Hello,

We run screening labs and need a microplate hotel for the bench: an open store that keeps labware at room temperature. On command it brings any one piece to a transfer station, where our robot arm picks it up, and it takes pieces back the same way. Today a technician feeds the arm by hand.

It should hold at least 55 pieces with the microplate footprint of 127.76 x 85.48 mm (ANSI/SLAS 1). The tallest are tip boxes of 64 mm. Each piece weighs up to 0.5 kg, and all of them together up to 30 kg. Staff load in batches at another bench, so the store must come apart into portions that one person can carry, 6 kg at most when full. Any piece should reach the station within 30 s.

The bench gives 750 mm of width, 950 mm of depth and 950 mm of height, for the station and everything that moves. The unit may weigh 55 kg. The arm comes to the front left corner, where pieces must rest no higher than 210 mm above the bench and be free from above.

People work beside it without a cover. If the handler catches a hand or a badly placed box while it reaches into the store or the station, it may press with no more than 100 N, and nothing may be left bent. If the mains fails, a raised piece may sink by 10 mm at most, and staff must be able to raise the handler by hand, without tools. Our cell has a stop contact; the motors must be without power 1.2 s after it opens.

Mains is 100 to 230 V, with 150 W to spare. Our scheduler speaks RS-232.

We expect to order 100 a year. They will be built by a sheet-metal and machining shop. At that number no piece can have a mould or die of its own, and the shop's deburring drum takes nothing longer than 300 mm.

**Design reasoning**

**What has to be carried, and what can go wrong**

1. Three load cases size the machine. The first is a carousel load of 30 kg, or a part of it that stands all on one side. The second is a 0.5 kg box on the handler at full reach. The third is the handler's tip caught from below while the lift sinks.

**Fitting the boxes into 750 mm**

2. The store is a turning disc with nine stackers of seven levels, 63 places. A straight wall of eight columns, each 104 mm wide at a flared mouth, would take 832 mm. On the disc, the stackers' back stops stand at a radius of 130 mm, and nine just fit round it.

3. The shelf pitch is 69 mm, which leaves 5 mm between a 64 mm box and the next one. The lifting blade and its centring lugs take 3.2 mm of that. On entry, 0.8 mm remains above the lugs and 1 mm below the blade. Whether ledges, disc and lift vary by less is to be worked out before release.

4. Each stacker lifts out by a grip in its top. Seven boxes and about 1.3 kg of sheet make 4.8 kg. Its foot goes down over two caps, slides 8 mm inward and drops round a rail, so the caps hold it if it tips. At 70 deg/s a box feels 1.22² x 0.195 = 0.3 m/s² outward. Friction of 0.03 holds that, so the ledges can be flat and the mouths open.

**Turning 30 kg precisely**

5. The belt runs in 560 grooves cut in the disc's own rim and on a 28-tooth pulley, 20:1 in one step. A reducer on the spindle with 0.25 deg of play would let a box wander by 0.85 mm at 195 mm radius, more than half of the 1.52 mm that it has between the stacker's walls. A full motor step is 0.09 deg, or 0.3 mm.

6. The full carousel has about 1.9 kg m². Stopping it from 1.22 rad/s in 0.5 s takes 4.6 N m. The 0.55 N m stepper, used at half its torque, gives 5.2 N m after losses.

7. Two 6005 bearings stand 51 mm apart in a housing that hangs from the deck. Four full stackers on one side tip the spindle with 26 N m, about 520 N on each bearing. A spacer joins the inner rings, so the clamping screw doesn't load the balls.

**A handler that reaches low**

8. Lift, swivel and straight slide follow one another. A two-link arm would be shorter when folded, but it would have to hold a straight line between the shelves with two joints in step. Here a rail does that.

9. The carriage reaches 93 mm below the blade's top. Kept above the deck, whose top is at 140 mm, it would put the station at 233 mm or more. So the deck has a well into which the carriage dives, and boxes rest at 182 mm.

10. The lift is a rack and pinion with its motor on the carriage. A self-locking screw would hold the load without a brake, but nobody could raise it by hand. The carriage with a box weighs 2.9 kg, or 28 N. The motor gives 0.21 N m x 4 / 0.010 m, less losses: 75 N. Travel is 550 mm, of which the seven levels and the station use about 425 mm.

11. A spring brake of 0.5 N m sits on the motor's axis and holds 200 N at the rack. Its disc runs on a freewheel that grips only against sinking, so the carriage can be raised with the brake closed. With an encoder on the pinion's shaft, the controller closes the brake when motor and carriage disagree by 0.5 mm.

12. With the shovel out, the lift's current drops from 1.5 to 0.62 A. That leaves 54 N, or about 80 N downward with the carriage's weight. The same limit holds for the last 40 mm above the well's collar and must be set by the controller on every way down, which isn't in the model yet: at 1.5 A the lift would press down with over 150 N at a crawl even with the shovel drawn in, enough to hurt a hand.

13. The swivel's stepper drives a hollow shaft 5:1 and gives 0.6 N m. Turning the head at 90 deg/s, reached in 0.1 s, takes about 0.1 N m. A caught tip puts 80 N x 0.27 m = 22 N m on two thin bearings 25 mm apart: 0.87 kN each, and they bear 1.6 kN. The head's leads pass down the shaft's bore.

14. The shovel is a 2 mm blade of spring stainless on a size 9 rail, moved by a lead screw that advances 5 mm a turn. The drive gives 5.5 N at 100 mm/s; 0.7 kg at 1 m/s² needs 0.7 N plus friction. Caught at its tip, the blade sees 80 x 142 / (56 x 2² / 6) = 304 MPa as a mean across its width. The carrier holds only 22.5 mm of that width, so the local stress is higher: 757 MPa if that width took it all. Half-hard 301 yields near 760, so the drawing must name full-hard strip, and the peak at the holes must be worked out.

**Base, power and leads**

15. A folded steel tub carries a 10 mm aluminium deck on four posts that stand directly over the feet. Hub, column and motor bracket all sit on this one plate. Supply, controller and motor drivers are on a tray that pulls out at the rear, with loops in the leads so that they stay connected.

16. When the stop contact opens, the controller brakes all axes. A relay and a transistor, each with its own timer, then cut the motor supply.

17. Two cables of 6.4 and 5 mm run through a chain of 38 mm radius, 5.9 and 7.6 times their diameters. They are of a class rated for 5.

**How the pieces are made**

- Housing, tray, stackers, the station's angle and arm, and motor bracket: laser-cut and folded sheet, with no tools of their own. Housing, tray and stacker blanks are too long for the drum, so their edges are brushed by hand to 0.2 mm before folding.
- Deck and disc: laser-cut plate. The router cuts the registers and, in one set-up with the disc's bore, its grooves, so that the rim runs true.
- Column: sawn bar. Seats, rib and foot are milled in one set-up; rail and rack lie against the rib's two sides, which fixes the mesh.
- Lift plate, gear case, swivel arm and head frame: milled plate. The lift plate's two bores share a set-up; arm and head frame are turned over between bores and located on faces already cut.
- Spindle, shafts, spacers and pins: turned. Pinions and wheel: turned, then hobbed.
- Head cover: printed in PA12 powder, which spares a mould.
- Bought: motors, bearings, rails, belts, lead screw, brake, freewheel, encoder, chain, sensors and supply.

**Assembly and service**

1. Press the nuts into the housing; fit posts and feet.
2. Build head, swivel and lift drive on the bench. Fit rail, block and rack to the column, and screw the lift drive to the block.
3. Fit hub, spindle, column, chain post, chain and tie to the deck, then lower it onto the housing.
4. Fit disc, bracket, motor and belt; tighten the belt with the eccentric.
5. Slide in the tray. Fit the station and align it to the shovel in its slots.
6. Set the stackers on their rails.

**Check against the brief**

- Places: 63, where 55 are asked, for boxes of 64 mm, if the gaps at the blade suffice.
- Portion: met, 4.8 of 6 kg.
- Time: the moves add up to 18 s one after another from the top shelf, without ramps. Expected to meet 30 s; to be timed.
- Width: met, 673 of 750 mm. The head's tail swings 53 mm past the left side as it turns.
- Depth: met, 850 of 950 mm with station and stop plug, which leaves 100 mm for the plugs of the mains and RS-232 cables.
- Height: met, 847 of 950 mm, at the cable chain's loop with the lift at its top.
- Mass: 50 of 55 kg, empty; to be weighed.
- Station: met, 182 of 210 mm, at the front left corner and free from above once the shovel is drawn in. The same moves in reverse take boxes back.
- Caught handler: about 80 N with the shovel out, under the 100 N, and no more on any way down with it drawn in once the controller sees to that; impact to be tested, and lasting bend too once the blade's peak stress is known. Whether the motor lowers and stops a box at full speed with 0.62 A is also to be tested; half the speed would add 3 s from the top shelf.
- Mains failure: about 8 mm of sinking from full speed and 35 N to raise the carriage, both estimates to be tested.
- Stop: power off after 1.05 s at the latest by the parts' tolerances; to be tested.
- Power: met, on 100 to 240 V. The 24 V side is fused at 3.15 A, or 76 W; at 80% efficiency that takes 95 of the 150 W.
- RS-232: met, by a 9-pin socket at the rear.
- Shop limits: met for tools; no piece needs a mould or die. Deck, disc, column, chain post and rack are also too long for the drum. The router chamfers the rims of deck and disc; the drawings of the other three must still say how they are deburred.

Weak spots that stay open: the shovel's rail block takes 16 N m from a caught tip and bears 18.6, but a catch at the blade's corner adds 3.4 N m of roll. If both together pass its rating, it needs a larger block. The carousel has no brake and coasts if the mains fails; the buyer is to be asked whether it needs one. Carriage and deck pass each other with 3 to 4 mm, and the end of the rack pinion passes the deck with 1.5 mm; whether fingers need a guard there must be settled by a risk assessment before release.

design.py (build123d, millimetres) builds the pieces and their assembly, and ends with product, the parts list, where each made piece names the folder of its shop programs. Its other words: bodies: what moves as one, the first standing still; joins: how the copies of a body hold; joints: a tree, each at 0 in the pose drawn; stops: copies that meet at the end of a range; couples: gears, screws, belts and cables; cables: drawn only; order: each copy with the way it comes from, and how far; show: about six seconds of the product at work; slings: cloth or cord fast to two bodies; carries: the load of its use; yearly: how many are made in a year; spec: the ratings, loads, sizes and flows of such a product; drives: what moves each axis; tools: tool points with their payload; unit: two parts of one bought reducer or screw; tolerances: datums, sizes and fits that matter, by piece. Part 1 of 4:

FILE: design.py
"""Microplate hotel: nine stackers on a carousel, served by a lift, swivel and shovel handler."""
import math
from functools import cache

from build123d import *


LOW = (Align.CENTER, Align.CENTER, Align.MIN)
HIGH = (Align.CENTER, Align.CENTER, Align.MAX)
SIDES = (-1, 1)
PITCH = {2: 0.4, 3: 0.5, 4: 0.7, 5: 0.8, 6: 1, 8: 1.25}  # ISO metric coarse threads
CLEAR = {2: 2.4, 3: 3.4, 4: 4.5, 5: 5.5, 8: 9}  # ISO 273 clearance holes
CLOSE_HOLE = 3.2  # ISO 273 fine, M3
COUNTERBORE = {3: (6.5, 3.2), 4: (8, 4.2)}  # for ISO 4762 heads: diameter, depth
COUNTERSINK = 6.8  # for ISO 10642 M3
CLINCH = {3: (4.2, 6.3, 1.5), 4: (5.4, 7.9, 2), 5: (6.4, 8.7, 2)}  # self-clinching nuts: shank, body, height
BEARINGS = {"6005": (25, 32, 47, 12), "6803": (17, 19.9, 26, 5), "688": (8, 10.6, 16, 5), "683": (3, 4.3, 7, 3)}  # bore, inner ring, outside, width
BEARING_CORNERS = {"6005": 0.6, "6803": 0.3, "688": 0.2, "683": 0.1}
HUB_SEAT, SWIVEL_SEAT = (BEARINGS[name][2] - tight for name, tight in (("6005", 0.02), ("6803", 0.01)))  # within N7
PINION_SEAT, PINION_JOURNAL = BEARINGS["688"][2] + 0.01, BEARINGS["688"][0] + 0.005  # H7 and k5: the turning rings sit snug, and the standing ones slide
HUB_JOURNAL, SWIVEL_JOURNAL = (BEARINGS[name][0] - 0.01 for name in ("6005", "6803"))  # within g6: the load turns with these shafts, so they slide in and are clamped
WAVE_WASHER, WAVE_H = (15.6, 12.8, 0.2), 0.9  # outside, inside, sheet; 20 N at this height, and 1.9 high when free
SPACER_PLAY = 0.1
SCREW_SEAT = BEARINGS["683"][2] + 0.04  # room for retaining compound
DOWEL_TIGHT, DOWEL_FREE = -0.02, 0.04  # a dowel is pressed into one piece and slips into the other
LEAD_IN, PILOT_PLAY = 0.4, 0.05  # chamfer on seats and shaft ends; room round a motor's pilot
EDGE_BREAK = 0.3  # the router chamfers the rims of deck and disc by this much
BRUSHED = 0.2  # blanks that are too long for the tumbler have their cut edges brushed off by this much before folding
PLATE_L, PLATE_W = 127.76, 85.48  # microplate footprint, ANSI/SLAS 1


def polar(radius, angle, centre=(0, 0)):
    return centre[0] + radius * math.cos(math.radians(angle)), centre[1] + radius * math.sin(math.radians(angle))


def grid(dx, dy, centre=(0, 0)):
    return [(centre[0] + i * dx / 2, centre[1] + j * dy / 2) for i in SIDES for j in SIDES]


def belt_centres(belt, large, teeth):
    """The centre distance at which a toothed belt lies tight on a large pulley and the motor's."""
    pitch = belt["pitch"]
    r1, r2 = large * pitch / math.tau, belt["pulley"] * pitch / math.tau
    near, far = r1, teeth * pitch
    for _ in range(60):
        c = (near + far) / 2
        a = math.asin((r1 - r2) / c)
        length = 2 * c * math.cos(a) + math.pi * (r1 + r2) + 2 * a * (r1 - r2)
        near, far = (c, far) if length < teeth * pitch else (near, c)
    return c


# ---- Base
WIDTH, DEPTH = 620, 650
FOOT_H, DECK_Z, DECK_T = 40, 140, 10
UNDER_Z = DECK_Z - DECK_T
SHEET = 1.5  # housing and tray, and their bend radius
FLOOR_Z = FOOT_H + SHEET
RIM, RIM_SPANS = 30, ((-245, 277), (-180, 180), (-277, 56), (-180, 180))  # return flanges under the deck: right, rear, left, front
RELIEF, CORNER_GAP = 2, 0.5
DECK_SCREWS = [*grid(220, 614), *grid(584, 430)[1:], (-292, -46)]  # the last holds the deck down beside the column
POSTS = grid(572, 602)
POST_D, POST_H, POST_THREADS = 25, UNDER_Z - FLOOR_Z, (10, 24)  # corner posts carry the deck straight to the feet
FOOT_D, FOOT_NUT, FOOT_STUD = 26, 4, 25

# ---- Electronics tray, which pulls out at the rear
TRAY_X, TRAY_W, TRAY_FRONT, TRAY_Z = 40, 320, 95, 53
TRAY_TOP = TRAY_Z + SHEET
OPENING_W, OPENING_Z = 328, (49, 119)
PANEL_W, PANEL_TOP = 364, 126
TRAY_RAMP, PULL_W, PULL_L = (30, 8.5), 120, 14  # the runners' ends ride up over the sill; a lip to pull by
PANEL_SCREWS = grid(346, 46, (0, 89))
INLET, INLET_CUT = (100, 86), (47.5, 27.5)  # IEC 60320 C14 inlet with switch and fuse
INLET_SCREWS = [(INLET[0], INLET[1] + s * 20) for s in SIDES]
HOST_PORT, STOP_PORT = (-60, 69.5), (-105, 70.5)  # D-sub 9 for RS-232; terminal for the outside stop contact
VENTS = [(x, 100) for x in range(-140, 50, 10)]
SUPPLY = (100, 175)
SUPPLY_SCREWS = grid(77, 117, SUPPLY)
BOARD_T, BOARD_CORNER, STANDOFF = 1.6, 2, 8
BOARD_Z = TRAY_Z + STANDOFF
CONTROLLER, CONTROLLER_SIZE = (-75, 278), (130, 90)
STEPPER, STEPPER_SIZE = (-65, 160), (150, 76)
BOARD_MARGIN = 4.5
CONTROLLER_PLUGS = {"supply": (57, 12), "motor rail": (44, -37), "logic": (14, -37), "handler": (-26, -39), "index": (-59, -22), "lift home": (-59, -6), "nest": (-59, 10)}
D_SUB_AT, D_SUB_HOLES = (HOST_PORT[0] - CONTROLLER[0], CONTROLLER_SIZE[1] / 2 - 9.12), 25  # IEC 60807 shell size E
STOP_AT = (STOP_PORT[0] - CONTROLLER[0], CONTROLLER_SIZE[1] / 2 - 9)
FUSE_AT, FUSE_HOLE = (57, -11), 2.7
STEPPER_PLUGS = {"motor rail": (42, 30), "logic": (6.5, 30), "handler": (-19.5, -30), "carousel": (51, -30)}
HANDLER_MOTORS, WINDING_ENDS = ["lift", "swivel", "shovel"], ["B2", "B1", "A1", "A2"]
MOTOR_CORES = [*(f"{name.upper()}_{end}" for name in HANDLER_MOTORS for end in WINDING_ENDS), "BRAKE_PLUS", "BRAKE_MINUS"]  # the two cables in the chain, core by core
HANDLER_SENSORS, ENCODER_CORES = ["SWIVEL_HOME", "PLATE", "SHOVEL_HOME"], ["ENCODER_A", "ENCODER_B"]
SIGNAL_CORES = ["+5V", "GND", *HANDLER_SENSORS, *ENCODER_CORES]
DRIVE_CORES = ["BRAKE", *(f"{name.upper()}_{line}" for name in (*HANDLER_MOTORS[::-1], "carousel") for line in ("DIR", "STEP", "EN"))]
LOGIC_CORES = [*DRIVE_CORES, "GND", "LIFT_SOFT", "GND", "LIFT_FAULT", "GND", "GND", "GND"]  # the ribbon
TRAY_EARTH, FLOOR_EARTH, DECK_EARTH = (30, 300), (235, 240), (200, 170)
TERMINAL_T, LOCK_WASHER_T, EARTH_NUT_H = 0.8, 0.5, 3.2

# ---- Carousel
CENTRE = (40, 17)
STATIONS = 9
DISC_Z, DISC_T = 151, 12
DISC_LIP_R, DISC_LIP_T = 269, 2  # a flange under the belt
DISC_TOP = DISC_Z + DISC_T
HTD3 = {"pitch": 3, "land": 0.381, "back": 0.82, "groove": 1.9, "sunk": 0.33, "tip": 0.3, "tooth": (0.83, 1.17), "width": 9, "pulley": 28}  # HTD 3M belt and grooves
GT2 = {"pitch": 2, "land": 0.254, "back": 0.376, "groove": 1.25, "sunk": 0.15, "tooth": (0.55, 0.7), "width": 6, "pulley": 16}  # GT2 belt and grooves
DISC_TEETH, CAROUSEL_BELT_TEETH = 560, 584  # 20:1; six teeth of the pulley are in mesh, so the belt bears 100 N and the motor stalls at 35
MOTOR_ANGLE, BRACKET_TURN = -61, -15
MOTOR_AT = polar(belt_centres(HTD3, DISC_TEETH, CAROUSEL_BELT_TEETH), MOTOR_ANGLE, CENTRE)
CAROUSEL_POSE = MOTOR_ANGLE + 180 - 293 * 360 / DISC_TEETH
BRACKET_T, BRACKET_H, BRACKET_W, BRACKET_LEG = 3, 40, 58, -38
BRACKET_EAR, BRACKET_FOOT = 44, (-22, -2)  # the ears' reach and their span along the foot
PIVOT, TENSIONER, THROW = (-36, -12), (34.5, -12), 1.8  # the bracket swings on the pivot screw as the eccentric is turned
PIVOT_SLOT = 6  # the coarse setting, for the belt's tolerance
ECCENTRIC_D, ECCENTRIC_L, ECCENTRIC_AF, ECCENTRIC_H = 10, BRACKET_T - 0.4, 13, 5
HUB_D, HUB_H, HUB_FLANGE, HUB_FLANGE_T, HUB_PILOT, HUB_PILOT_H, HUB_BORE = 58, 54, 84, 8, 56, 9, 42  # bearing housing under the deck
HUB_SCREWS = [polar(36, 45 + 90 * k) for k in range(4)]
SPINDLE_FLANGE, SPINDLE_PILOT, SPINDLE_SHOULDER, SPINDLE_L = 70, 30, 31.5, 87
SPINDLE_FLANGE_T, SPINDLE_PILOT_H, SPINDLE_THREAD_L = 8, 6, 16
SPINDLE_SEAT_TOP, SPINDLE_RELIEF = UNDER_Z + HUB_PILOT_H - DISC_Z, (24.4, 2)  # the grinding wheel's run-out: diameter, width
DISC_SCREWS = [polar(27, 60 * k) for k in range(6)]
COLLAR_D, COLLAR_H, COLLAR_FLOOR, COLLAR_SET = 36, 20, 6, 13  # cup that clamps both inner rings and their spacer
INDEX_R, INDEX_D, COVER_H, COVER_HEAD = 250, 10, 5, 13
INDEX_HOLES = [polar(INDEX_R, a) for a in (*range(20, 360, 360 // STATIONS), 185)]  # nine stations and a home mark
SEAT_R, SEAT_L, SEAT_W, SEAT_H, SEAT_SCREWS = 195, 84, 10, 3.3, 56  # locating rails
SEAT_PLAY, SEAT_FILLET, SEAT_SLIDE = 0.3, 3.2, 8  # a stacker is lowered over the two caps and pushed in under them, until it drops round the rail's pads
CAP_D, CAP_H, CAP_CHAMFER = 18, 4, 3

# ---- Stackers; x runs from the plates' back stop to the mouth
STACKER_R, STACKER_L, STACKER_H = 130, 130, 540
OPENING, WALL_T, FRAME_T = 87, 1, 1.5
LEVELS, SHELF_PITCH, FIRST_SHELF = 7, 69, 25
LEDGE_W, WINDOW, WINDOW_H = 8, (16, 108), 52
STOP_Y, FLARE_X, FLARE_L, FLARE = 34, 121, 10, 35
SPINE_X, SPINE_W, BROW = -9, 40, 11
END_HALF, MOUTH_HALF = 46, 52
GRIP_X, GRIP_SIZE, HEM_L = 70, (32, 70), 8  # hemmed grip, just ahead of the centre of mass, so that a carried stacker leans back
TABS, TAB_L = (30, 96), 12  # tabs of the walls that locate in foot and top

# ---- Column and lift
HANDLER_R, HANDLER_ANGLE = 365, 42.5
SWIVEL = polar(HANDLER_R, HANDLER_ANGLE + 180, CENTRE)
INDEX_SENSOR = polar(INDEX_R, HANDLER_ANGLE + 120, CENTRE)
COLUMN, COLUMN_W, COLUMN_D, COLUMN_H = (-291, -78), 30, 40, 619
COLUMN_FACE = COLUMN[0] + COLUMN_W / 2
COLUMN_TOP = DECK_Z + COLUMN_H
SEAM_X, SEAM_W, SEAM_DEEP = 7, 3, 1.5  # the groove down the column's front
COLUMN_SCREWS, COLUMN_PINS = grid(16, 24), [(0, s * 10) for s in SIDES]
TIE_T, TIE_SCREWS = 6, [(-5, s * 11) for s in SIDES]
RAIL_15 = {"length": 610, "w": 15, "h": 10, "waist": 12.6, "pitch": 40, "sink": 4.5, "top": 16, "gap": 4, "block": (58.8, 43.4, 32), "holes": (25, 25), "deep": 4}
RAIL_9 = {"length": 225, "w": 9, "h": 6.5, "waist": 7.4, "pitch": 20, "sink": 3.5, "top": 10, "gap": 2, "block": (39.9, 29.9, 20), "holes": (16, 15), "deep": 3}
RAIL_Y, RAIL_Z, SLIDER_Z = -68, 446, 299
LIFT_DOWN, LIFT_UP = 127, 423
RACK_MODULE, RACK_PINION_TEETH = 1, 20  # greased and unhardened: the flanks bear 300 MPa at the rated 75 N
GEAR_MODULE, WHEEL_TEETH, MOTOR_PINION_TEETH = 0.8, 72, 18  # 4:1
BACKLASH = 0.06
RACK_W, RACK_H, RACK_LINE, RACK_TEETH, RACK_BELOW = 10, 12, -97, 186, 44  # teeth in all, and below the pinion
RACK_HOLE_Y, RACK_HOLES_Z = -90.5, range(180, 681, 100)
RIB, RIB_H = (RACK_LINE + RACK_H - RACK_MODULE, RAIL_Y - RAIL_15["w"] / 2), 1.5  # rack and rail lie against its two sides, which fixes the mesh
PINION = (COLUMN_FACE + RAIL_15["top"], RACK_LINE - RACK_MODULE * RACK_PINION_TEETH / 2, 246)
RACK_Z = PINION[2] - RACK_BELOW * math.pi * RACK_MODULE
BUFFER, BUFFER_D, BUFFER_H, BUFFER_STUD = (-258, -40), 10, 12, 6
# The lift plate and its gears are laid out about the rack pinion: x to the rear, y up
LIFT_T, LIFT_LIP = 8, 13.5
LIFT_OUTLINE = [(-129, -34), (55, -34), (55, 33), (77, 33), (77, 78), (17, 78), (17, 33), (-65, 33), (-65, 20), (-129, 20)]
LIFT_MOTOR = (-GEAR_MODULE * (WHEEL_TEETH + MOTOR_PINION_TEETH) / 2, 0)
SLIDER = (RAIL_Y - PINION[1], SLIDER_Z - PINION[2])
SLIDER_SCREWS = grid(*RAIL_15["holes"], SLIDER)
SLIDER_PINS = [(SLIDER[0] - (RAIL_15["block"][2] + 3) / 2, SLIDER[1] + s * 18) for s in SIDES]  # two dowels lie against the block's datum side
CASE_CENTRE, CASE_SIZE, CASE_H, CASE_DEEP, CASE_ROOMS = (-14, 0), (98, 66), 18, 12, (31, 24)  # gear case
CASE_SCREWS, CASE_PINS = grid(86, 54, CASE_CENTRE), [(-32, s * 28.5) for s in SIDES]
BRAKE_D, BRAKE_L, BRAKE_HOLES = 46, 25, [polar(20, a) for a in (60, 180, 300)]
BRAKE_PLATE_T = 1  # the disc needs a steel face to rub on
BRAKE_Z, BRAKE_HUB = LIFT_T + CASE_H + BRAKE_PLATE_T, 14
FREEWHEEL = (6, 10, 15)  # roller clutch HFL0615 in the disc's hub: bore, outside, length. The brake holds against sinking only, and 35 N raise the carriage by hand
ENCODER_D, ENCODER_H, ENCODER_EAR, ENCODER_EAR_T, ENCODER_TURN = 22, 13, 15, 3, 60  # on the rack pinion's shaft
ENCODER_SCREWS = [polar(s * ENCODER_EAR, ENCODER_TURN) for s in SIDES]
ENCODER_SHAFT, ENCODER_SHAFT_END, MAGNET_D, MAGNET_H, MAGNET_BORE_L = 4, 34, 9, 7, 5
PINION_FACE, PINION_NECK, PINION_BACK = 10, 10.5, -15.5
WHEEL_Z, WHEEL_FACE, WHEEL_HUB, WHEEL_BORE, CROSS_PIN_D, CROSS_PIN_Z = 1, 5.5, 16, 8.04, 2.5, 9
MOTOR_PINION_Z, MOTOR_PINION_FACE, MOTOR_PINION_HUB, MOTOR_PINION_BORE = 8.7, 6.3, 12, 12.8
SHOULDER_GAP = 1.5  # the pinion's shoulder stays this far under the brake's friction face, and its bore is as much deeper than the motor's shaft
MOTOR_PINION_L = BRAKE_Z - SHOULDER_GAP - MOTOR_PINION_Z
STUB_D, STUB_L, STUB_RELIEF, SET_SCREW_Z = FREEWHEEL[0], 17.5, (5.6, 1), 8.7  # the rollers run on the stub, which is hardened and ground to h6
JUNCTION, JUNCTION_SIZE, JUNCTION_SPACER = (-94, -9), (70, 50), 5  # carriage board
JUNCTION_PLUGS = {"motors": (10, -18.5), "signals": (-16, -18.5), "lift": (-18, 8), "brake": (-26, -4), "encoder": (-12, -2), "swivel": (0, -2), "swivel home": (-8, 18),
                  "shovel": (21, -2), "shovel home": (22, 8), "plate": (20, 18)}
CLIP_D, CLIP_W, CLIP_T, CLIP_REACH, CLIP_SPACER = 4.5, 10, 1.2, 9.5, 12  # on the board's lower front screw, a clip grips the head's leads ahead of their plugs
CHAIN_X, CHAIN_W, CHAIN_T, CHAIN_R, CHAIN_LINK = -250, 28, 15, 38, 20
CHAIN_Y = PINION[1] + LIFT_OUTLINE[3][0]
CHAIN_MOVING, CHAIN_FIXED, CHAIN_LOOP, CHAIN_TAB = 310, 510, 590, 26
CHAIN_SCREW_X, CHAIN_SCREWS = PINION[0] + LIFT_T / 2, (8, 20)
CHAIN_POST_W, CHAIN_POST_T = 20, 10
CHAIN_POST_Y = CHAIN_Y + 2 * CHAIN_R + CHAIN_T
CHAIN_POST, CHAIN_POST_SCREWS = (CHAIN_SCREW_X, CHAIN_POST_Y + CHAIN_POST_T / 2), [(s * 5, 0) for s in SIDES]
CABLE_HOLD, TIE_SPAN, TIE_PITCH, BUNDLE_H = (44.5, 0), 9, 20, 11.5  # two ties hold the cables on the lift plate, and one on the post
TIE_BAR = (-279, -267)
GROMMET, GROMMET_HOLE = (CHAIN_POST[0], CHAIN_POST_Y - 17), 20
HOME_GAP = 1.2  # from the home switch to the lift plate's rear edge
SENSOR_SIZE, SENSOR_SCREW, SENSOR_EYE = (24, 8, 7), -7, 8
LIFT_HOME = (PINION[0] + LIFT_T / 2, PINION[1] + LIFT_OUTLINE[1][0] + HOME_GAP + SENSOR_SIZE[0] / 2)

# ---- The well in the deck, into which the carriage dives, and its collar; along and across the line from swivel to carousel
WELL_BACK, WELL_SIDE, WELL_AHEAD = -46, -34, 78
DECK_TONGUE = (PINION[0] - 3, RIB[0] + 4)  # the deck under the column reaches as near to lift plate and rack as it can
RIM_BAR_H, RIM_BAR_T, RIM_BAR_R, RIM_BAR_ENDS = 12, 6, 12, (WELL_AHEAD + 4, 52)
RIM_SCREWS = [(65, WELL_SIDE - RIM_BAR_T / 2), (-15, WELL_SIDE - RIM_BAR_T / 2), (WELL_BACK - RIM_BAR_T / 2, 35)]

# ---- Swivel
ARM_Z, ARM_T = 251, 15
ARM_TOP = ARM_Z + ARM_T
ARM_BOSS_D, ARM_BOSS_H = 34, 15  # sets the bearings 25 apart: a caught blade puts 0.9 kN on each, and they bear 1.6
ARM_FACE = PINION[0] + LIFT_T - SWIVEL[0]
ARM_SCREWS, ARM_PINS = (23, 47), (12, 35)  # places along the face that meets the lift plate
ARM_LIP, ARM_SINK, STOP_R, STOP_GROOVE = 23.5, 3, 19, (5, 4)
SWIVEL_TEETH, SWIVEL_BELT_TEETH = 80, 100  # 5:1
SWIVEL_MOTOR = polar(belt_centres(GT2, SWIVEL_TEETH, SWIVEL_BELT_TEETH), HANDLER_ANGLE)
TAKE_UP = 1  # the motor slides this far each way to fit and tighten the belt
HOME_R, HOME_ANGLE, HOME_TURN = 35, 94, -20  # the home switch's eye on the arm, and the way its body lies
HEAD_POSE = HANDLER_ANGLE + 180 - 68 * 360 / SWIVEL_TEETH
SWIVEL_RANGE = (-12.5, 167.5)
FLAG = polar(HOME_R, HOME_ANGLE - HEAD_POSE - SWIVEL_RANGE[0])  # a screw's head under the head frame; the switch is on from the stop to -7 degrees, and nowhere else
FLAG_GAP, FLAG_HEAD_H = 1, 2.8
SHAFT_FLANGE, SHAFT_PILOT_H, SHAFT_FLANGE_H, SHAFT_TEETH_H, SHAFT_BORE, SHAFT_THREAD, SHAFT_L = 46, 1, 6, 8, 11.5, 16, 54  # the bore passes the leads' plugs
CABLE_WAY, CABLE_WAY_Z = 8, 0.5 - SHAFT_FLANGE_H
SHAFT_THROAT, THROAT_R, MOUTH_R = 18, 3, 1.2  # both ends of the bore are rounded for the leads
RING_NUT_D, RING_NUT_H, SPANNER_HOLE, THREAD_RELIEF = 25, 8, 2, 2.5

# ---- Head and shovel; x runs along the stroke from the swivel axis, z up from the head's underside
HEAD_Z, HEAD_T, HEAD_H = 281.5, 8, 20
SHAFT_SEAT_END, SHAFT_RELIEF = ARM_Z - ARM_BOSS_H - HEAD_Z + 0.5, SHAFT_THREAD - 1.6
TAIL, NOSE, WALL_X, HEAD_WALL = -126, 90, 74, 4
HEAD_END = TAIL - HEAD_WALL
BEAM = (-24, -4)
GUIDE_Y = sum(BEAM) / 2
GUIDE_EDGE, GUIDE_EDGE_H = GUIDE_Y - RAIL_9["w"] / 2, 1  # the rail lies against this edge, in line with the screw's two bores
SCREW_Y, SCREW_Z, SCREW_D, SCREW_LEAD = 5, 12, 5, 5  # lead screw Tr5 x 5
TAIL_BUSH, END_FLOAT = (3, 6, HEAD_WALL), 1  # the front bearing alone locates the screw; its tail slides in a bush: bore, outside, length
TAIL_EDGE = SCREW_Y + 5  # clears the carousel's belt even at the swivel's stop
FINE_MODULE, SCREW_GEAR_TEETH, MOTOR_GEAR_TEETH, FINE_FACE = 0.5, 30, 38, 3
SHOVEL_MOTOR_Z, SHOVEL_MOTOR_HOLE, SCREW_LIP = HEAD_H / 2, 2.2, SCREW_D + 0.8
FINE_CENTRES = FINE_MODULE * (SCREW_GEAR_TEETH + MOTOR_GEAR_TEETH) / 2
FINE_TILT = math.degrees(math.asin((SHOVEL_MOTOR_Z - SCREW_Z) / FINE_CENTRES))
SHOVEL_MOTOR_Y = polar(FINE_CENTRES, FINE_TILT)[0] + SCREW_Y
FINE_GEAR_X, FINE_HUB_D, FINE_HUB_L, FINE_PLAY, FINE_LEAD_IN = 82, 9, 3.7, 0.02, 0.2  # both gears slip on, each with a set screw on a flat
SCREW_GEAR_BOSS, SCREW_FLAT = 4.8, 0.3
CHANNEL, CHANNEL_Z, RELIEF_R = (-2.5, 12.5), 4.5, 2.2
LUG_L, LUG_W, LUG_Z = 16, 13, 5.5
NUT_AT, NUT_W, NUT_R = (TAIL + LUG_L / 2, SCREW_Y), 10, 3.5  # a block in a pocket of the carrier's lug
NUT_POCKET, NUT_FLOOR, SCREW_PASSAGE = (NUT_W + 0.06, NUT_W + 0.6), SCREW_Z - NUT_W / 2 - 0.5, 6.2  # it floats 0.3 across and 0.5 up and down, so the screw takes no side load
STROKE = WALL_X - TAIL - LUG_L
BLOCK_X = -111.5  # a caught blade tips the long block with 16 N m, and it bears 18.6
CARRIER_T, CARRIER_LIP, TONGUE, TONGUE_T = 5.5, 2, (-90, -53), 6  # the lip lies against the block's side; the tongue carries the blade
BLADE_T, BLADE_W, BLADE_TAIL, BLADE_TIP = 2, 56, -83, 89.5
CARRIER_Z = HEAD_T + RAIL_9["top"]
BLADE_Z = CARRIER_Z + CARRIER_T - BLADE_T
PLATE_X = 20  # the middle of a plate on the drawn-in shovel
BLADE_PINS = grid(133, 40, (PLATE_X, 0))
BLADE_PIN_D, BLADE_PIN_MOUTH, BLADE_PIN_HEAD, BLADE_PIN_H = 3, 3.3, 4, 1.2  # blade and lugs take 3.2 of the 5 mm above the tallest labware
CARRIER_SCREWS = grid(*RAIL_9["holes"], (BLOCK_X, GUIDE_Y))
BLADE_HOLES = grid(20, 12, (-68, -14.5))  # dowels on one diagonal and screws on the other
BLADE_DOWELS, BLADE_SCREWS = BLADE_HOLES[::3], BLADE_HOLES[1:3]
SHAFT_SCREWS = [(x, y) for x in (-8, 12) for y in (GUIDE_Y, 17)]
SENSOR_Y, SHOVEL_HOME_X, PLATE_SENSOR_X = 17.5, BLADE_TAIL + 2 + SENSOR_EYE, -28
WING = (-70, 23, 48)  # rear, front, outer edge
WING_SLOT, WING_SLOT_SIZE, GROMMET_LIP = (0, 37), (16, 11), 1  # the leads' way down; the grommet's lower lip is sunk flush
HEAD_TIE_Y, LEADS_H = 25.5, 2.5  # a tie holds the leads under the wing, ahead of the length that twists
HOOD_T, HOOD_TOP, HOOD_SCREWS = 1.5, 21, [(-60, 41), (-22, 41)]
GUARD_T, GUARD_Y = 2.5, SHOVEL_MOTOR_Y + 11.5  # the cover's skirt round motor and gears, screwed to the edge of the motor's wall
GUARD_TOP, GUARD_GAP = BLADE_Z - 2, 0.8  # the blade's tip sinks 0.6 under 0.5 kg
GUARD_SCREW = (WALL_X + HEAD_WALL / 2, SHOVEL_MOTOR_Z)

# ---- Transfer station
STATION_ANGLE, NEST_Z, NEST_T = -95, 167, 5
NEST = polar(PLATE_X + STROKE, STATION_ANGLE, SWIVEL)
NEST_PLAY = 0.4
TAIL_SWEEP = 136  # the nest's rear edge is hollowed to this radius about the swivel, for the head's tail
POCKET = (PLATE_L / 2 + NEST_PLAY, PLATE_W / 2 + NEST_PLAY)
CORNER_IN, CORNER_OUT, CORNER_H = 10, 7, 10
PIN_D, PIN_H, PIN_TIP, PIN_STUD, PIN_THREAD, PIN_TOMMY = 5, 8, 2, 14.5, 6.5, 1.6
CORNER_PINS = [(PIN_D / 2, -6), (-6, PIN_D / 2)]
NEST_SCREWS, NEST_SENSOR, NEST_WINDOW = [(s * 40, 28) for s in SIDES], (10, -15), 6
STATION_T, STATION_X = 2, -186  # the face where arm and angle meet
ARM_WEB = [(-500, NEST_Z - 2 * STATION_T), (-365, NEST_Z - 2 * STATION_T), (-365, 152), (-350, 132), (-333, 132), (-333, 62), (-368, 62), (-500, 150)]
STATION_FLANGE = 47
WEB_HOLES, WEB_HOLE_D = [(-455, 151), (-400, 109)], 6.5
WEB_SLOT, WEB_SLOT_SIZE, WEB_SLOT_TILT = (-427, 113), (38, 6), -34
ANGLE_Z, ANGLE_W, ANGLE_L = (48, 128), 36, 42
WALL_SCREWS, WEB_SCREWS = [(-163, z) for z in (66, 110)], [(-350, z) for z in (78, 114)]
STATION_SOCKET, MOTOR_SOCKET = (-122, 104), (281, -268)
SOCKET_CUT, SOCKET_SCREWS = (20, 11), 30

# NEMA faces: side, length, hole square, hole, its depth, pilot, pilot height, shaft, shaft length, flat
MOTORS = {"carousel": (56.4, 41, 47.14, 5.1, 5, 38.1, 1.6, 6.35, 21, 0.5), "lift": (42.3, 40, 31, 3, 4.5, 22, 2, 5, 20, 0.5),
          "swivel": (42.3, 34, 31, 3, 4.5, 22, 2, 5, 24, 0.5), "shovel": (20, 38, 16, 2, 2.5, 15, 1.5, 4, 11, 0.5)}


# ---- Modelling helpers
def spots(points, z=0, frame=Location(), turn=0):
    """Places at these points of a frame, with z pointing out of the face."""
    return [frame * Location((x, y, z), (0, 0, turn)) for x, y in points]


def under(points, z=0, frame=Location()):
    """The same on a face that looks the other way."""
    return [frame * Location((x, y, z), (180, 0, 0)) for x, y in points]


def flat(places):
    return [(p.position.X, p.position.Y) for p in places]


ACROSS_X = Location(Plane.YZ)  # points are (y, z); faces look to +x
ACROSS_Y = Location(Plane.XZ)  # points are (x, z); faces look to -y


def bore(places, d, depth):
    with Locations(*places):
        Cylinder(d / 2, depth, align=HIGH, mode=Mode.SUBTRACT)


def sink(places, d, wide):
    """A 90 degree countersink or lead-in, from the hole's diameter out to this one."""
    with Locations(*places):
        Cone(d / 2, wide / 2, (wide - d) / 2, align=HIGH, mode=Mode.SUBTRACT)


def seat(places, d, depth):
    bore(places, d, depth)
    sink(places, d, d + 2 * LEAD_IN)


def tapped(places, d, depth):
    """A blind thread, with the tap drill running three pitches deeper."""
    bore(places, d, depth)
    bore(places, round(d - PITCH[d], 1), depth + 3 * PITCH[d])


def counterbored(places, d, depth):
    bore(places, CLEAR[d], depth)
    bore(places, *COUNTERBORE[d])


def block(x, y, z, mode=Mode.ADD):
    """A box between these limits."""
    with Locations((sum(x) / 2, sum(y) / 2, sum(z) / 2)):
        Box(abs(x[1] - x[0]), abs(y[1] - y[0]), abs(z[1] - z[0]), mode=mode)


def outline(points, radii=0, plane=Plane.XY):
    """A polygon with rounded corners: one radius, or one for each corner."""
    radii = radii if isinstance(radii, (list, tuple)) else [radii] * len(points)
    corners = list(zip(points, radii))
    if sum(a[0] * b[1] - b[0] * a[1] for a, b in zip(points, [*points[1:], points[0]])) < 0:
        corners.reverse()
    with BuildSketch(plane) as sketch:
        Polygon(*[p for p, _ in corners], align=None)
        for p, r in corners:
            if r:
                fillet(sketch.vertices().sort_by_distance((*p, 0))[0], r)
    return sketch.sketch


def strip(line, t, plane):
    """The section of a sheet bent at a radius of one thickness; the metal lies to the left of the line."""
    ways = [(Vector(b) - Vector(a)).normalized() for a, b in zip(line, line[1:])]
    lefts = [Vector(-w.Y, w.X) for w in ways]
    shifts = [lefts[0], *((a + b) / (1 + a.dot(b)) for a, b in zip(lefts, lefts[1:])), lefts[-1]]
    other = [tuple(Vector(p) + s * t)[:2] for p, s in zip(line, shifts)]
    outer = [a.cross(b).Z > 0 for a, b in zip(ways, ways[1:])]
    radii = [0, *(2 * t if o else t for o in outer), 0, 0, *(t if o else 2 * t for o in outer[::-1]), 0]
    return outline([*line, *other[::-1]], radii, plane)


def cut_edges(sheet):
    """Where outline and cut-outs meet the two faces of a folded sheet; without the round holes, which stay sharp for the clinch fasteners."""
    beside = {}
    for face in sheet.faces():
        for edge in face.edges():
            beside.setdefault(edge, set()).add(face)
    todo = list(sheet.faces().sort_by(SortBy.AREA)[-2:])
    skin = set(todo)
    for face in todo:
        for edge in face.edges().filter_by(GeomType.LINE):
            for other in beside[edge] - skin:
                if other.normal_at(edge @ 0.5).dot(face.normal_at(edge @ 0.5)) > 0.999:
                    skin.add(other)
                    todo.append(other)
    return [edge for edge, faces in beside.items() if faces & skin and faces - skin and not edge.is_closed]


def turned(profile, rounds=()):
    """A half section of (diameter, z) points, to be revolved about z; rounds gives some of them a radius."""
    return outline([(d / 2, z) for d, z in profile], [dict(rounds).get(p, 0) for p in profile], Plane.XZ)


def gear(module, teeth, z=0):
    """Involute teeth of 20 degrees, one of them on +x."""
    pitch = module * teeth / 2
    base, tip, root = pitch * math.cos(math.radians(20)), pitch + module, pitch - 1.25 * module

    def involute(r):
        a = math.acos(min(base / r, 1))
        return math.tan(a) - a

    def half(r):
        return math.degrees((math.pi * module / 2 - BACKLASH) / (2 * pitch) + involute(pitch) - involute(r))

    start = max(base, root + 0.2 * module)
    foot = half(start) + math.degrees(0.12 * module / root)
    edges = []
    for k in range(teeth):
        a, b = 360 * k / teeth, 360 * (k + 1) / teeth
        for s in SIDES:
            edges.append(Edge.make_line(polar(root, a + s * foot), polar(start, a + s * half(start))))
            edges.append(Edge.make_three_point_arc(*[polar(r, a + s * half(r)) for r in (start, pitch, tip)]))
        edges.append(Edge.make_three_point_arc(*[polar(tip, a + s * half(tip)) for s in (-1, 0, 1)]))
        edges.append(Edge.make_line(polar(root, a + foot), polar(root, b - foot)))
    with BuildSketch(Plane.XY.offset(z)) as sketch:
        add(Face(Wire(edges)))
    return sketch.sketch


def pulley_radius(belt, teeth):
    return teeth * belt["pitch"] / math.tau - belt["land"]


def grooves(belt, teeth):
    return [polar(pulley_radius(belt, teeth) - belt["sunk"], 360 * k / teeth) for k in range(teeth)]


def toothed(belt, teeth, z=0):
    """A pulley's rim with round grooves, one of them on +x."""
    with BuildSketch(Plane.XY.offset(z)) as sketch:
        Circle(pulley_radius(belt, teeth))
        with PolarLocations(pulley_radius(belt, teeth) - belt["sunk"], teeth):
            Circle(belt["groove"] / 2, mode=Mode.SUBTRACT)
    return sketch.sketch


def tip_angle(belt, teeth):
    """From a groove's middle to the centre of the radius at its mouth."""
    rim = pulley_radius(belt, teeth)
    a, b, apart = rim - belt["sunk"], rim - belt["tip"], belt["groove"] / 2 + belt["tip"]
    return math.degrees(math.acos((a * a + b * b - apart * apart) / (2 * a * b)))


def round_toothed(belt, teeth, z=0):
    """The same rim with a radius on each tooth's tips."""
    rim, r, tip, half, step = pulley_radius(belt, teeth), belt["groove"] / 2, belt["tip"], tip_angle(belt, teeth), 360 / teeth
    edges = []
    for k, centre in enumerate(map(Vector, grooves(belt, teeth))):
        a, flanks = k * step, []
        for s in SIDES:
            corner, top = Vector(polar(rim - tip, a + s * half)), Vector(polar(rim, a + s * half))
            flanks.append(centre + (corner - centre).normalized() * r)
            edges.append(Edge.make_three_point_arc(flanks[-1], corner + (flanks[-1] + top - corner * 2).normalized() * tip, top))
        edges.append(Edge.make_three_point_arc(flanks[0], polar(rim - belt["sunk"] - r, a), flanks[1]))
        edges.append(Edge.make_three_point_arc(*[polar(rim, a + turn) for turn in (half, step / 2, step - half)]))
    with BuildSketch(Plane.XY.offset(z)) as sketch:
        add(Face(Wire(edges)))
    return sketch.sketch


def spacer_profile(bearing, span, outside):
    """Between the inner rings of two bearings; as long as the housing between their outer rings, so that no clamping force crosses the balls."""
    d, length = BEARINGS[bearing][0] + SPACER_PLAY, span - 2 * BEARINGS[bearing][3]
    return [(d, 0), (outside, 0), (outside, length), (d, length)]


def rail_holes(rail):
    count = int((rail["length"] - 10) // rail["pitch"]) + 1 - (rail["length"] % rail["pitch"] == 10)
    return [((k - (count - 1) / 2) * rail["pitch"], 0) for k in range(count)]


def board_holes(size, centre=(0, 0)):
    return grid(size[0] - 2 * BOARD_MARGIN, size[1] - 2 * BOARD_MARGIN, centre)


def sensor_screws(places):
    return [p * Location((SENSOR_SCREW, 0, 0)) for p in places]


def socket_screws(place):
    return spots([(s * SOCKET_SCREWS / 2, 0) for s in SIDES], 0, place)


def lifted(places, z):
    return [p * Location((0, 0, z)) for p in places]


# ---- Frames in which the groups are laid out
CAROUSEL = Location((*CENTRE, 0), (0, 0, CAROUSEL_POSE))
STACKERS = [CAROUSEL * Rot(0, 0, 360 / STATIONS * k) * Pos(STACKER_R, 0, DISC_TOP) for k in range(STATIONS)]
BRACKET = Location((*MOTOR_AT, DECK_Z), (0, 0, BRACKET_TURN))
HANDLER = Location((*SWIVEL, 0), (0, 0, HANDLER_ANGLE))
LIFT = Pos(PINION) * ACROSS_X
ARM = Pos(*SWIVEL, ARM_Z)
HEAD = Location((*SWIVEL, HEAD_Z), (0, 0, HEAD_POSE))
STATION = Location((*NEST, NEST_Z), (0, 0, STATION_ANGLE))
TRAY = Pos(TRAY_X, 0, 0)
LIFT_RAIL = Location(Plane((COLUMN_FACE, RAIL_Y, RAIL_Z), x_dir=(0, 0, 1), z_dir=(1, 0, 0)))
SHOVEL_RAIL = Pos(BLOCK_X + STROKE / 2, GUIDE_Y, HEAD_T)
LIFT_HOME_AT = Location((*LIFT_HOME, UNDER_Z), (0, 0, -90)) * Rot(180, 0, 0)
SWIVEL_HOME = Location((*polar(HOME_R, HOME_ANGLE), ARM_T), (0, 0, HOME_TURN)) * Pos(-SENSOR_EYE, 0, 0)
HEAD_SENSORS = spots([(SHOVEL_HOME_X, SENSOR_Y), (PLATE_SENSOR_X, SENSOR_Y)], HEAD_T, turn=180)
NEST_SENSOR_AT = Pos(*NEST_SENSOR, -SENSOR_SIZE[2])
MOTOR_SOCKET_AT = Location((*MOTOR_SOCKET, DECK_Z), (0, 0, 90))
STATION_SOCKET_AT = spots([STATION_SOCKET], DEPTH / 2, ACROSS_Y, -90)[0]
CORNERS = [Location((sx * POCKET[0], sy * POCKET[1], NEST_T), (0, 0, turn)) for sx, sy, turn in ((1, 1, 0), (-1, 1, 90), (-1, -1, 180), (1, -1, 270))]
NEST_PINS = [p for corner in CORNERS for p in spots(CORNER_PINS, 0, corner)]
SEAT_SCREWS_AT = [polar(SEAT_R + s * SEAT_SCREWS / 2, 360 / STATIONS * k) for k in range(STATIONS) for s in SIDES]
BRACKET_SCREWS = [PIVOT, (TENSIONER[0] + THROW, TENSIONER[1])]
TRAY_STANDOFFS = [*board_holes(CONTROLLER_SIZE, CONTROLLER), *board_holes(STEPPER_SIZE, STEPPER)]
ARM_JOINT = [[(SWIVEL[1] + y - PINION[1], ARM_Z + ARM_T / 2 - PINION[2]) for y in places] for places in (ARM_SCREWS, ARM_PINS)]


# ---- Base
def make_housing(brushed=True):
    x, y, bend = WIDTH / 2, DEPTH / 2, 2 * SHEET
    with BuildPart() as housing:
        with BuildSketch(Plane.XY.offset(FOOT_H)):
            Rectangle(WIDTH - 2 * bend, DEPTH - 2 * bend - 2 * RELIEF)
            Rectangle(WIDTH - 2 * bend - 2 * RELIEF, DEPTH - 2 * bend)
        extrude(amount=SHEET)
        # Each wall: its distance, half its length, and how far it reaches into the corners
        for turn, (out, half, reach), rim in zip((0, 90, 180, 270), 2 * [(x, y, y - SHEET - CORNER_GAP), (y, x, x)], RIM_SPANS):
            with BuildPart(mode=Mode.PRIVATE) as wall:
                extrude(strip([(out - bend - 1, FOOT_H), (out, FOOT_H), (out, FOOT_H + bend + 2)], SHEET, Plane.XZ), half - bend - RELIEF, both=True)
                block((out - SHEET, out), (-reach, reach), (FOOT_H + bend + 1, UNDER_Z))
                block((out - SHEET, out), (rim[0] - RELIEF, rim[1] + RELIEF), (UNDER_Z - bend - 1, UNDER_Z), Mode.SUBTRACT)
                extrude(strip([(out, UNDER_Z - bend - 2), (out, UNDER_Z), (out - RIM, UNDER_Z)], SHEET, Plane.XZ.offset(-rim[1])), rim[1] - rim[0])
            add(wall.part, rotation=(0, 0, turn))
        bore(spots(DECK_SCREWS, UNDER_Z), CLINCH[5][0], SHEET)
        bore(spots(POSTS, FLOOR_Z), CLEAR[8], SHEET)
        bore(spots([FLOOR_EARTH], FLOOR_Z), 4, SHEET)
        bore(spots([CENTRE], FLOOR_Z), 10, SHEET)  # for the key of the spindle's central screw
        bore(spots(WALL_SCREWS, y, ACROSS_Y), CLINCH[4][0], SHEET)
        bore(socket_screws(STATION_SOCKET_AT), CLINCH[3][0], SHEET)
        bore(under(PANEL_SCREWS, -y, TRAY * ACROSS_Y), CLINCH[4][0], SHEET)
        with BuildSketch(Plane(STATION_SOCKET_AT)):
            RectangleRounded(*SOCKET_CUT, 2)
        extrude(amount=-SHEET, mode=Mode.SUBTRACT)
        with BuildSketch(Plane.XZ.offset(-y)):
            with Locations((TRAY_X, sum(OPENING_Z) / 2)):
                RectangleRounded(OPENING_W, OPENING_Z[1] - OPENING_Z[0], 2)
        extrude(amount=SHEET, mode=Mode.SUBTRACT)
        if brushed:
            chamfer(cut_edges(housing.part), BRUSHED)
    return housing.part


def make_deck():
    left = COLUMN[0] - COLUMN_W / 2 + 3
    along = (SWIVEL[0] + WELL_BACK * math.cos(math.radians(HANDLER_ANGLE)) - left) / math.sin(math.radians(HANDLER_ANGLE))
    notch, rear = (COLUMN_FACE - 1, COLUMN[1] - COLUMN_D / 2 - 2), BUFFER[1] - 8
    well = [*flat(spots([(WELL_BACK, along), (WELL_BACK, WELL_SIDE), (WELL_AHEAD, WELL_SIDE)], 0, HANDLER)), (-202, -112), (-230, rear),
            (DECK_TONGUE[0], rear), DECK_TONGUE, (notch[0], DECK_TONGUE[1]), notch, (left, notch[1])]
    with BuildPart() as deck:
        with BuildSketch():
            RectangleRounded(WIDTH, DEPTH, 2)
            with Locations(Location(MOTOR_SOCKET, 90)):
                RectangleRounded(*SOCKET_CUT, 3.5, mode=Mode.SUBTRACT)
        extrude(amount=DECK_T)
        extrude(outline(well, [6, RIM_BAR_R, 6, 6, 6, 6, 3, 3, 1, 6]), DECK_T, mode=Mode.SUBTRACT)
        seat(under([CENTRE]), HUB_PILOT, DECK_T)
        bore(spots([*DECK_SCREWS, *POSTS], DECK_T) + spots(COLUMN_SCREWS, DECK_T, Pos(COLUMN)), CLEAR[5], DECK_T)
        bore(spots(CHAIN_POST_SCREWS, DECK_T, Pos(CHAIN_POST)), CLEAR[4], DECK_T)
        bore(spots(RIM_SCREWS, DECK_T, HANDLER), CLEAR[3], DECK_T)
        bore(spots([GROMMET], DECK_T), GROMMET_HOLE, DECK_T)
        bore(spots(COLUMN_PINS, DECK_T, Pos(COLUMN)), 4 + DOWEL_FREE, DECK_T)
        for places, thread in ((spots(HUB_SCREWS, 0, Pos(CENTRE)), 5), (spots(BRACKET_SCREWS, 0, BRACKET) + spots([BUFFER, DECK_EARTH]), 4),
                               (socket_screws(MOTOR_SOCKET_AT) + sensor_screws([LIFT_HOME_AT]), 3), (spots([INDEX_SENSOR]), 8)):
            bore(spots(flat(places), DECK_T), thread, DECK_T)
    return deck.part


def post_profile():
    c = LEAD_IN
    return [(0, 0), (POST_D - 2 * c, 0), (POST_D, c), (POST_D, POST_H - c), (POST_D - 2 * c, POST_H), (0, POST_H)]


def make_corner_post():
    with BuildPart() as post:
        revolve(turned(post_profile()), Axis.Z)
        tapped(spots([(0, 0)], POST_H), 5, POST_THREADS[0])
        tapped(under([(0, 0)]), 8, POST_THREADS[1])
    return post.part


def make_well_collar():
    corner = (WELL_BACK - RIM_BAR_T, WELL_SIDE - RIM_BAR_T)
    points = [corner, (RIM_BAR_ENDS[0], corner[1]), (RIM_BAR_ENDS[0], WELL_SIDE), (WELL_BACK, WELL_SIDE), (WELL_BACK, RIM_BAR_ENDS[1]), (corner[0], RIM_BAR_ENDS[1])]
    with BuildPart() as collar:
        extrude(outline(points, [RIM_BAR_R + RIM_BAR_T, 0, 0, RIM_BAR_R, 0, 0]), RIM_BAR_H)
        tapped(under(RIM_SCREWS), 3, 7)
    return collar.part


def make_tray(brushed=True):
    x, y, bend, end = TRAY_W / 2, DEPTH / 2, 2 * SHEET, DEPTH / 2 - 9
    with BuildPart() as tray:
        extrude(strip([(x, FLOOR_Z), (x, TRAY_TOP), (-x, TRAY_TOP), (-x, FLOOR_Z)], SHEET, Plane.XZ.offset(-TRAY_FRONT)), TRAY_FRONT - end)
        extrude(outline([(end - TRAY_RAMP[0], FLOOR_Z), (end, FLOOR_Z), (end, FLOOR_Z + TRAY_RAMP[1])], 0, Plane.YZ), x, both=True, mode=Mode.SUBTRACT)
        extrude(strip([(y - 12, TRAY_Z), (y + SHEET, TRAY_Z), (y + SHEET, TRAY_Z + bend + 2)], SHEET, Plane.YZ), x - bend - 1, both=True)
        with BuildSketch(Plane.XZ.offset(-y)):
            with Locations((0, (TRAY_Z + bend + 1 + PANEL_TOP) / 2)):
                RectangleRounded(PANEL_W, PANEL_TOP - TRAY_Z - bend - 1, 3)
            for centre, size in ((INLET, INLET_CUT), (HOST_PORT, (36, 17)), (STOP_PORT, (15, 19))):
                with Locations(centre):
                    RectangleRounded(*size, 1.5, mode=Mode.SUBTRACT)
            with Locations(*VENTS):
                SlotOverall(28, 3.5, rotation=90, mode=Mode.SUBTRACT)
        extrude(amount=-SHEET)
        extrude(strip([(y + SHEET, PANEL_TOP - 1), (y + SHEET, PANEL_TOP + bend), (y + SHEET + PULL_L, PANEL_TOP + bend)], SHEET, Plane.YZ), PULL_W / 2, both=True)
        bore(spots(PANEL_SCREWS, -y, ACROSS_Y), CLEAR[4], SHEET)
        bore(spots(INLET_SCREWS, -y, ACROSS_Y), CLINCH[3][0], SHEET)
        bore(spots(TRAY_STANDOFFS, TRAY_TOP), CLINCH[3][0], SHEET)
        bore(spots(SUPPLY_SCREWS, TRAY_TOP), CLEAR[3] + 0.4, SHEET)
        bore(spots([TRAY_EARTH], TRAY_TOP), 4, SHEET)
        if brushed:
            chamfer(cut_edges(tray.part), BRUSHED)
    return tray.part


def bare_board(size):
    with BuildPart() as board:
        with BuildSketch():
            RectangleRounded(*size, BOARD_CORNER)
        extrude(amount=BOARD_T)
        bore(spots(board_holes(size), BOARD_T), CLOSE_HOLE, BOARD_T)
    return board.part


def make_controller_board():
    with BuildPart() as board:
        add(bare_board(CONTROLLER_SIZE))
        bore(spots([(s * D_SUB_HOLES / 2, 0) for s in SIDES], BOARD_T, Pos(D_SUB_AT)), CLOSE_HOLE, BOARD_T)
        bore(spots([FUSE_AT], BOARD_T), FUSE_HOLE, BOARD_T)
    return board.part


def make_stepper_board():
    return bare_board(STEPPER_SIZE)


def make_carriage_board():
    return bare_board(JUNCTION_SIZE)


# ---- Carousel
def hub_profile():
    d, w = HUB_SEAT, BEARINGS["6005"][3]
    c, top, low, pilot = LEAD_IN, HUB_PILOT_H, -HUB_H, HUB_PILOT - 0.04
    outside = [(HUB_D - 2 * c, low), (HUB_D, low + c), (HUB_D, -HUB_FLANGE_T), (HUB_FLANGE, -HUB_FLANGE_T), (HUB_FLANGE, 0), (pilot, 0), (pilot, top - c), (pilot - 2 * c, top)]
    inside = [(d + 2 * c, top), (d, top - c), (d, top - w), (HUB_BORE, top - w), (HUB_BORE, low + w), (d, low + w), (d, low + c), (d + 2 * c, low)]
    return outside + inside


def make_bearing_housing():
    with BuildPart() as housing:
        revolve(turned(hub_profile()), Axis.Z)
        bore(spots(HUB_SCREWS), CLEAR[5], HUB_FLANGE_T)
    return housing.part


def spindle_profile(d=HUB_JOURNAL):
    c, pilot, shoulder, (relief, w) = LEAD_IN, SPINDLE_PILOT - 0.04, SPINDLE_SEAT_TOP, SPINDLE_RELIEF
    return [(0, -SPINDLE_L), (HUB_JOURNAL - 2, -SPINDLE_L), (d, (d - HUB_JOURNAL) / 2 + 1 - SPINDLE_L), (d, shoulder - w), (relief, shoulder - w), (relief, shoulder),
            (SPINDLE_SHOULDER, shoulder), (SPINDLE_SHOULDER, -SPINDLE_FLANGE_T), (SPINDLE_FLANGE, -SPINDLE_FLANGE_T), (SPINDLE_FLANGE, 0),
            (pilot, 0), (pilot, SPINDLE_PILOT_H - c), (pilot - 2 * c, SPINDLE_PILOT_H), (0, SPINDLE_PILOT_H)]


def make_spindle():
    with BuildPart() as spindle:
        revolve(turned(spindle_profile()), Axis.Z)
        bore(spots(DISC_SCREWS), 5, SPINDLE_FLANGE_T)
        tapped(under([(0, 0)], -SPINDLE_L), 8, SPINDLE_THREAD_L)
    return spindle.part


def hub_spacer_profile():
    return spacer_profile("6005", HUB_PILOT_H + HUB_H, SPINDLE_SHOULDER)


def make_hub_spacer():
    with BuildPart() as spacer:
        revolve(turned(hub_spacer_profile()), Axis.Z)
    return spacer.part


def collar_profile():
    d, c = BEARINGS["6005"][0] + 0.05, LEAD_IN
    return [(CLEAR[8], 0), (COLLAR_D - 2 * c, 0), (COLLAR_D, c), (COLLAR_D, COLLAR_H - 2), (SPINDLE_SHOULDER, COLLAR_H - 2), (SPINDLE_SHOULDER, COLLAR_H),
            (d + 2 * c, COLLAR_H), (d, COLLAR_H - c), (d, COLLAR_FLOOR), (CLEAR[8], COLLAR_FLOOR)]


def radial(radius, z, angles):
    return [Rot(0, 0, a) * Pos(radius, 0, z) * ACROSS_X for a in angles]

def make_spindle_collar():
    with BuildPart() as collar:
        revolve(turned(collar_profile()), Axis.Z)
        bore(radial(COLLAR_D / 2, COLLAR_SET, (0, 90)), 4, 8)
    return collar.part


def make_disc():
    with BuildPart() as disc:
        Cylinder(DISC_LIP_R, DISC_LIP_T, align=LOW)
        extrude(round_toothed(HTD3, DISC_TEETH, DISC_LIP_T), DISC_T - DISC_LIP_T)
        seat(under([(0, 0)]), SPINDLE_PILOT, DISC_T)
        bore(spots(DISC_SCREWS, DISC_T), CLEAR[5], DISC_T)
        bore(spots(SEAT_SCREWS_AT, DISC_T), 3, DISC_T)
        bore(spots(INDEX_HOLES, DISC_T), INDEX_D, DISC_T)
    return disc.part


def seat_plan(play=0):
    """The rail's footprint with its two pads; with play, the keyhole slot in a stacker's foot."""
    with BuildSketch() as plan:
        SlotOverall(SEAT_L + play, SEAT_W + play)
        with Locations(*[(s * SEAT_SCREWS / 2 - SEAT_SLIDE, 0) for s in SIDES]):
            Circle((CAP_D + SEAT_PLAY + play) / 2)
        fillet([v for v in plan.vertices() if abs(v.Y) > 1 and v.X < SEAT_L / 2 - SEAT_W], SEAT_FILLET)
    return plan.sketch


def make_locating_rail():
    """Its nose runs on past the outer cap, so that a stacker seats one way round only."""
    tail = (SEAT_SCREWS + SEAT_W) / 2
    with BuildPart() as rail:
        extrude(seat_plan(), FRAME_T)
        with BuildSketch():
            with Locations(((SEAT_L / 2 - tail) / 2, 0)):
                SlotOverall(SEAT_L / 2 + tail, SEAT_W)
        extrude(amount=SEAT_H)
        bore(spots([(s * SEAT_SCREWS / 2, 0) for s in SIDES], SEAT_H), CLEAR[3], SEAT_H)
    return rail.part


def cap_profile():
    return [(CLEAR[3], 0), (CAP_D, 0), (CAP_D, CAP_H - CAP_CHAMFER), (CAP_D - 2 * CAP_CHAMFER, CAP_H), (COUNTERSINK, CAP_H), (CLEAR[3], CAP_H - (COUNTERSINK - CLEAR[3]) / 2)]


def make_rail_cap():
    """Its cone leads a stacker's foot in, and its rim holds the foot down."""
    with BuildPart() as cap:
        revolve(turned(cap_profile()), Axis.Z)
    return cap.part


def cover_profile():
    d = INDEX_D + 0.08
    return [(0, -COVER_H), (d - 1, -COVER_H), (d, 0.5 - COVER_H), (d, 0), (COVER_HEAD, 0), (COVER_HEAD, 1.5), (0, 1.5)]


def make_hole_cover():
    with BuildPart() as cover:
        revolve(turned(cover_profile()), Axis.Z)
    return cover.part


def make_motor_bracket():
    side, _, square, _, _, pilot = MOTORS["carousel"][:6]
    with BuildPart() as bracket:
        extrude(strip([(side / 2 + 1, BRACKET_H), (BRACKET_LEG, BRACKET_H), (BRACKET_LEG, 0), (BRACKET_FOOT[1], 0)], BRACKET_T, Plane.YZ), BRACKET_W / 2, both=True)
        with BuildSketch():
            with Locations((0, sum(BRACKET_FOOT) / 2)):
                RectangleRounded(2 * BRACKET_EAR, BRACKET_FOOT[1] - BRACKET_FOOT[0], 4)
        extrude(amount=BRACKET_T)
        with BuildSketch():
            with Locations(TENSIONER):
                SlotCenterToCenter(2 * THROW, ECCENTRIC_D + 0.2)
            with Locations(PIVOT):
                SlotCenterToCenter(PIVOT_SLOT, CLEAR[4], rotation=90)
        extrude(amount=BRACKET_T, mode=Mode.SUBTRACT)
        bore(spots([(0, 0)], BRACKET_H), pilot + 0.3, BRACKET_T)
        bore(spots(grid(square, square), BRACKET_H), CLEAR[4], BRACKET_T)
    return bracket.part


def make_eccentric():
    with BuildPart() as eccentric:
        with BuildSketch():
            RegularPolygon(ECCENTRIC_AF / 2, 6, major_radius=False)
        extrude(amount=ECCENTRIC_H)
        Cylinder(ECCENTRIC_D / 2, ECCENTRIC_L, align=HIGH)
        bore(spots([(THROW, 0)], ECCENTRIC_H), CLEAR[4], ECCENTRIC_H + BRACKET_T)
    return eccentric.part


# ---- Stackers
def make_stacker_frame(brushed=True):
    """Foot, back strip and top in one piece; the window in the top is the grip."""
    start, front = SPINE_X + 2 * FRAME_T + 1, STACKER_L - FRAME_T - 1
    half = [(start, END_HALF - 3), (2, END_HALF), (FLARE_X - 6, END_HALF), (front, MOUTH_HALF)]
    with BuildPart() as frame:
        extrude(strip([(start + 1, STACKER_H), (SPINE_X, STACKER_H), (SPINE_X, 0), (start + 1, 0)], FRAME_T, Plane.XZ), SPINE_W / 2, both=True)
        for z, end in ((0, STACKER_L), (STACKER_H - FRAME_T, front + 0.5)):
            plan = [*half, (end, MOUTH_HALF)]
            extrude(outline([*plan, *[(x, -y) for x, y in plan[::-1]]], 0, Plane.XY.offset(z)), FRAME_T)
            for x in TABS:
                for s in SIDES:
                    block((x - TAB_L / 2 - 0.1, x + TAB_L / 2 + 0.1), (s * OPENING / 2, s * MOUTH_HALF), (z, z + FRAME_T), Mode.SUBTRACT)
        extrude(strip([(STACKER_L + FRAME_T, STACKER_H - BROW), (STACKER_L + FRAME_T, STACKER_H), (front, STACKER_H)], FRAME_T, Plane.XZ), MOUTH_HALF, both=True)
        extrude(Pos(SEAT_R - STACKER_R, 0) * seat_plan(SEAT_PLAY), FRAME_T, mode=Mode.SUBTRACT)
        with BuildSketch(Plane.XY.offset(STACKER_H)):
            with Locations((GRIP_X - GRIP_SIZE[0], 0)):
                RectangleRounded(GRIP_SIZE[0] + 2 * FRAME_T + RELIEF, GRIP_SIZE[1], RELIEF / 2, align=(Align.MIN, Align.CENTER))
        extrude(amount=-FRAME_T, mode=Mode.SUBTRACT)
        with BuildSketch(Plane.XZ):  # the hem
            with Locations((GRIP_X + 2 * FRAME_T + HEM_L, STACKER_H - 2 * FRAME_T)):
                SlotCenterToCenter(2 * HEM_L, 4 * FRAME_T)
                SlotCenterToCenter(2 * HEM_L, 2 * FRAME_T, mode=Mode.SUBTRACT)
                Rectangle(2 * HEM_L, HEM_L, align=(Align.MIN, Align.CENTER), mode=Mode.SUBTRACT)
        extrude(amount=GRIP_SIZE[1] / 2 - RELIEF, both=True)
        if brushed:
            chamfer(cut_edges(frame.part), BRUSHED)
    return frame.part


@cache
def make_stacker_left_wall(brushed=True):
    inner, outer, bend = OPENING / 2, OPENING / 2 + WALL_T, 2 * WALL_T
    with BuildPart() as wall:
        plan = [polar(FLARE_L, FLARE, (FLARE_X, outer)), (FLARE_X, outer), (0, outer), (0, STOP_Y)]
        extrude(strip(plan, WALL_T, Plane.XY.offset(FRAME_T)), STACKER_H - 2 * FRAME_T)
        for x in TABS:
            block((x - TAB_L / 2, x + TAB_L / 2), (inner, outer), (0.2, STACKER_H - 0.2))
        for level in range(LEVELS):
            shelf = FIRST_SHELF + level * SHELF_PITCH
            block(WINDOW, (inner, outer), (shelf - bend - 1, shelf + WINDOW_H), Mode.SUBTRACT)
            ledge = strip([(outer, shelf - bend - 2), (outer, shelf), (inner - LEDGE_W, shelf)], WALL_T, Plane.YZ.offset(WINDOW[0] + RELIEF))
            extrude(ledge, WINDOW[1] - WINDOW[0] - 2 * RELIEF)
        if brushed:
            chamfer(cut_edges(wall.part), BRUSHED)
    return wall.part


def make_stacker_right_wall(brushed=True):
    with BuildPart() as wall:
        add(make_stacker_left_wall(brushed))
        mirror(about=Plane.XZ, mode=Mode.REPLACE)
    return wall.part


# ---- Column and lift
def make_column():
    face = [(RAIL_Y, RAIL_Z + x) for x, _ in rail_holes(RAIL_15)] + [(RACK_HOLE_Y, z) for z in RACK_HOLES_Z]
    with BuildPart() as column:
        Box(COLUMN_W, COLUMN_D, COLUMN_H, align=LOW)
        block((COLUMN_W / 2, COLUMN_W / 2 + RIB_H), [y - COLUMN[1] for y in RIB], (0, COLUMN_H))
        block((SEAM_X - SEAM_W / 2, SEAM_X + SEAM_W / 2), (-COLUMN_D / 2, SEAM_DEEP - COLUMN_D / 2), (0, COLUMN_H), Mode.SUBTRACT)
        tapped(spots([(y - COLUMN[1], z - DECK_Z) for y, z in face], COLUMN_W / 2, ACROSS_X), 3, 8)
        tapped(under(COLUMN_SCREWS) + spots(TIE_SCREWS, COLUMN_H), 5, 11.5)
        bore(under(COLUMN_PINS), 4 + DOWEL_TIGHT, 8)
    return column.part
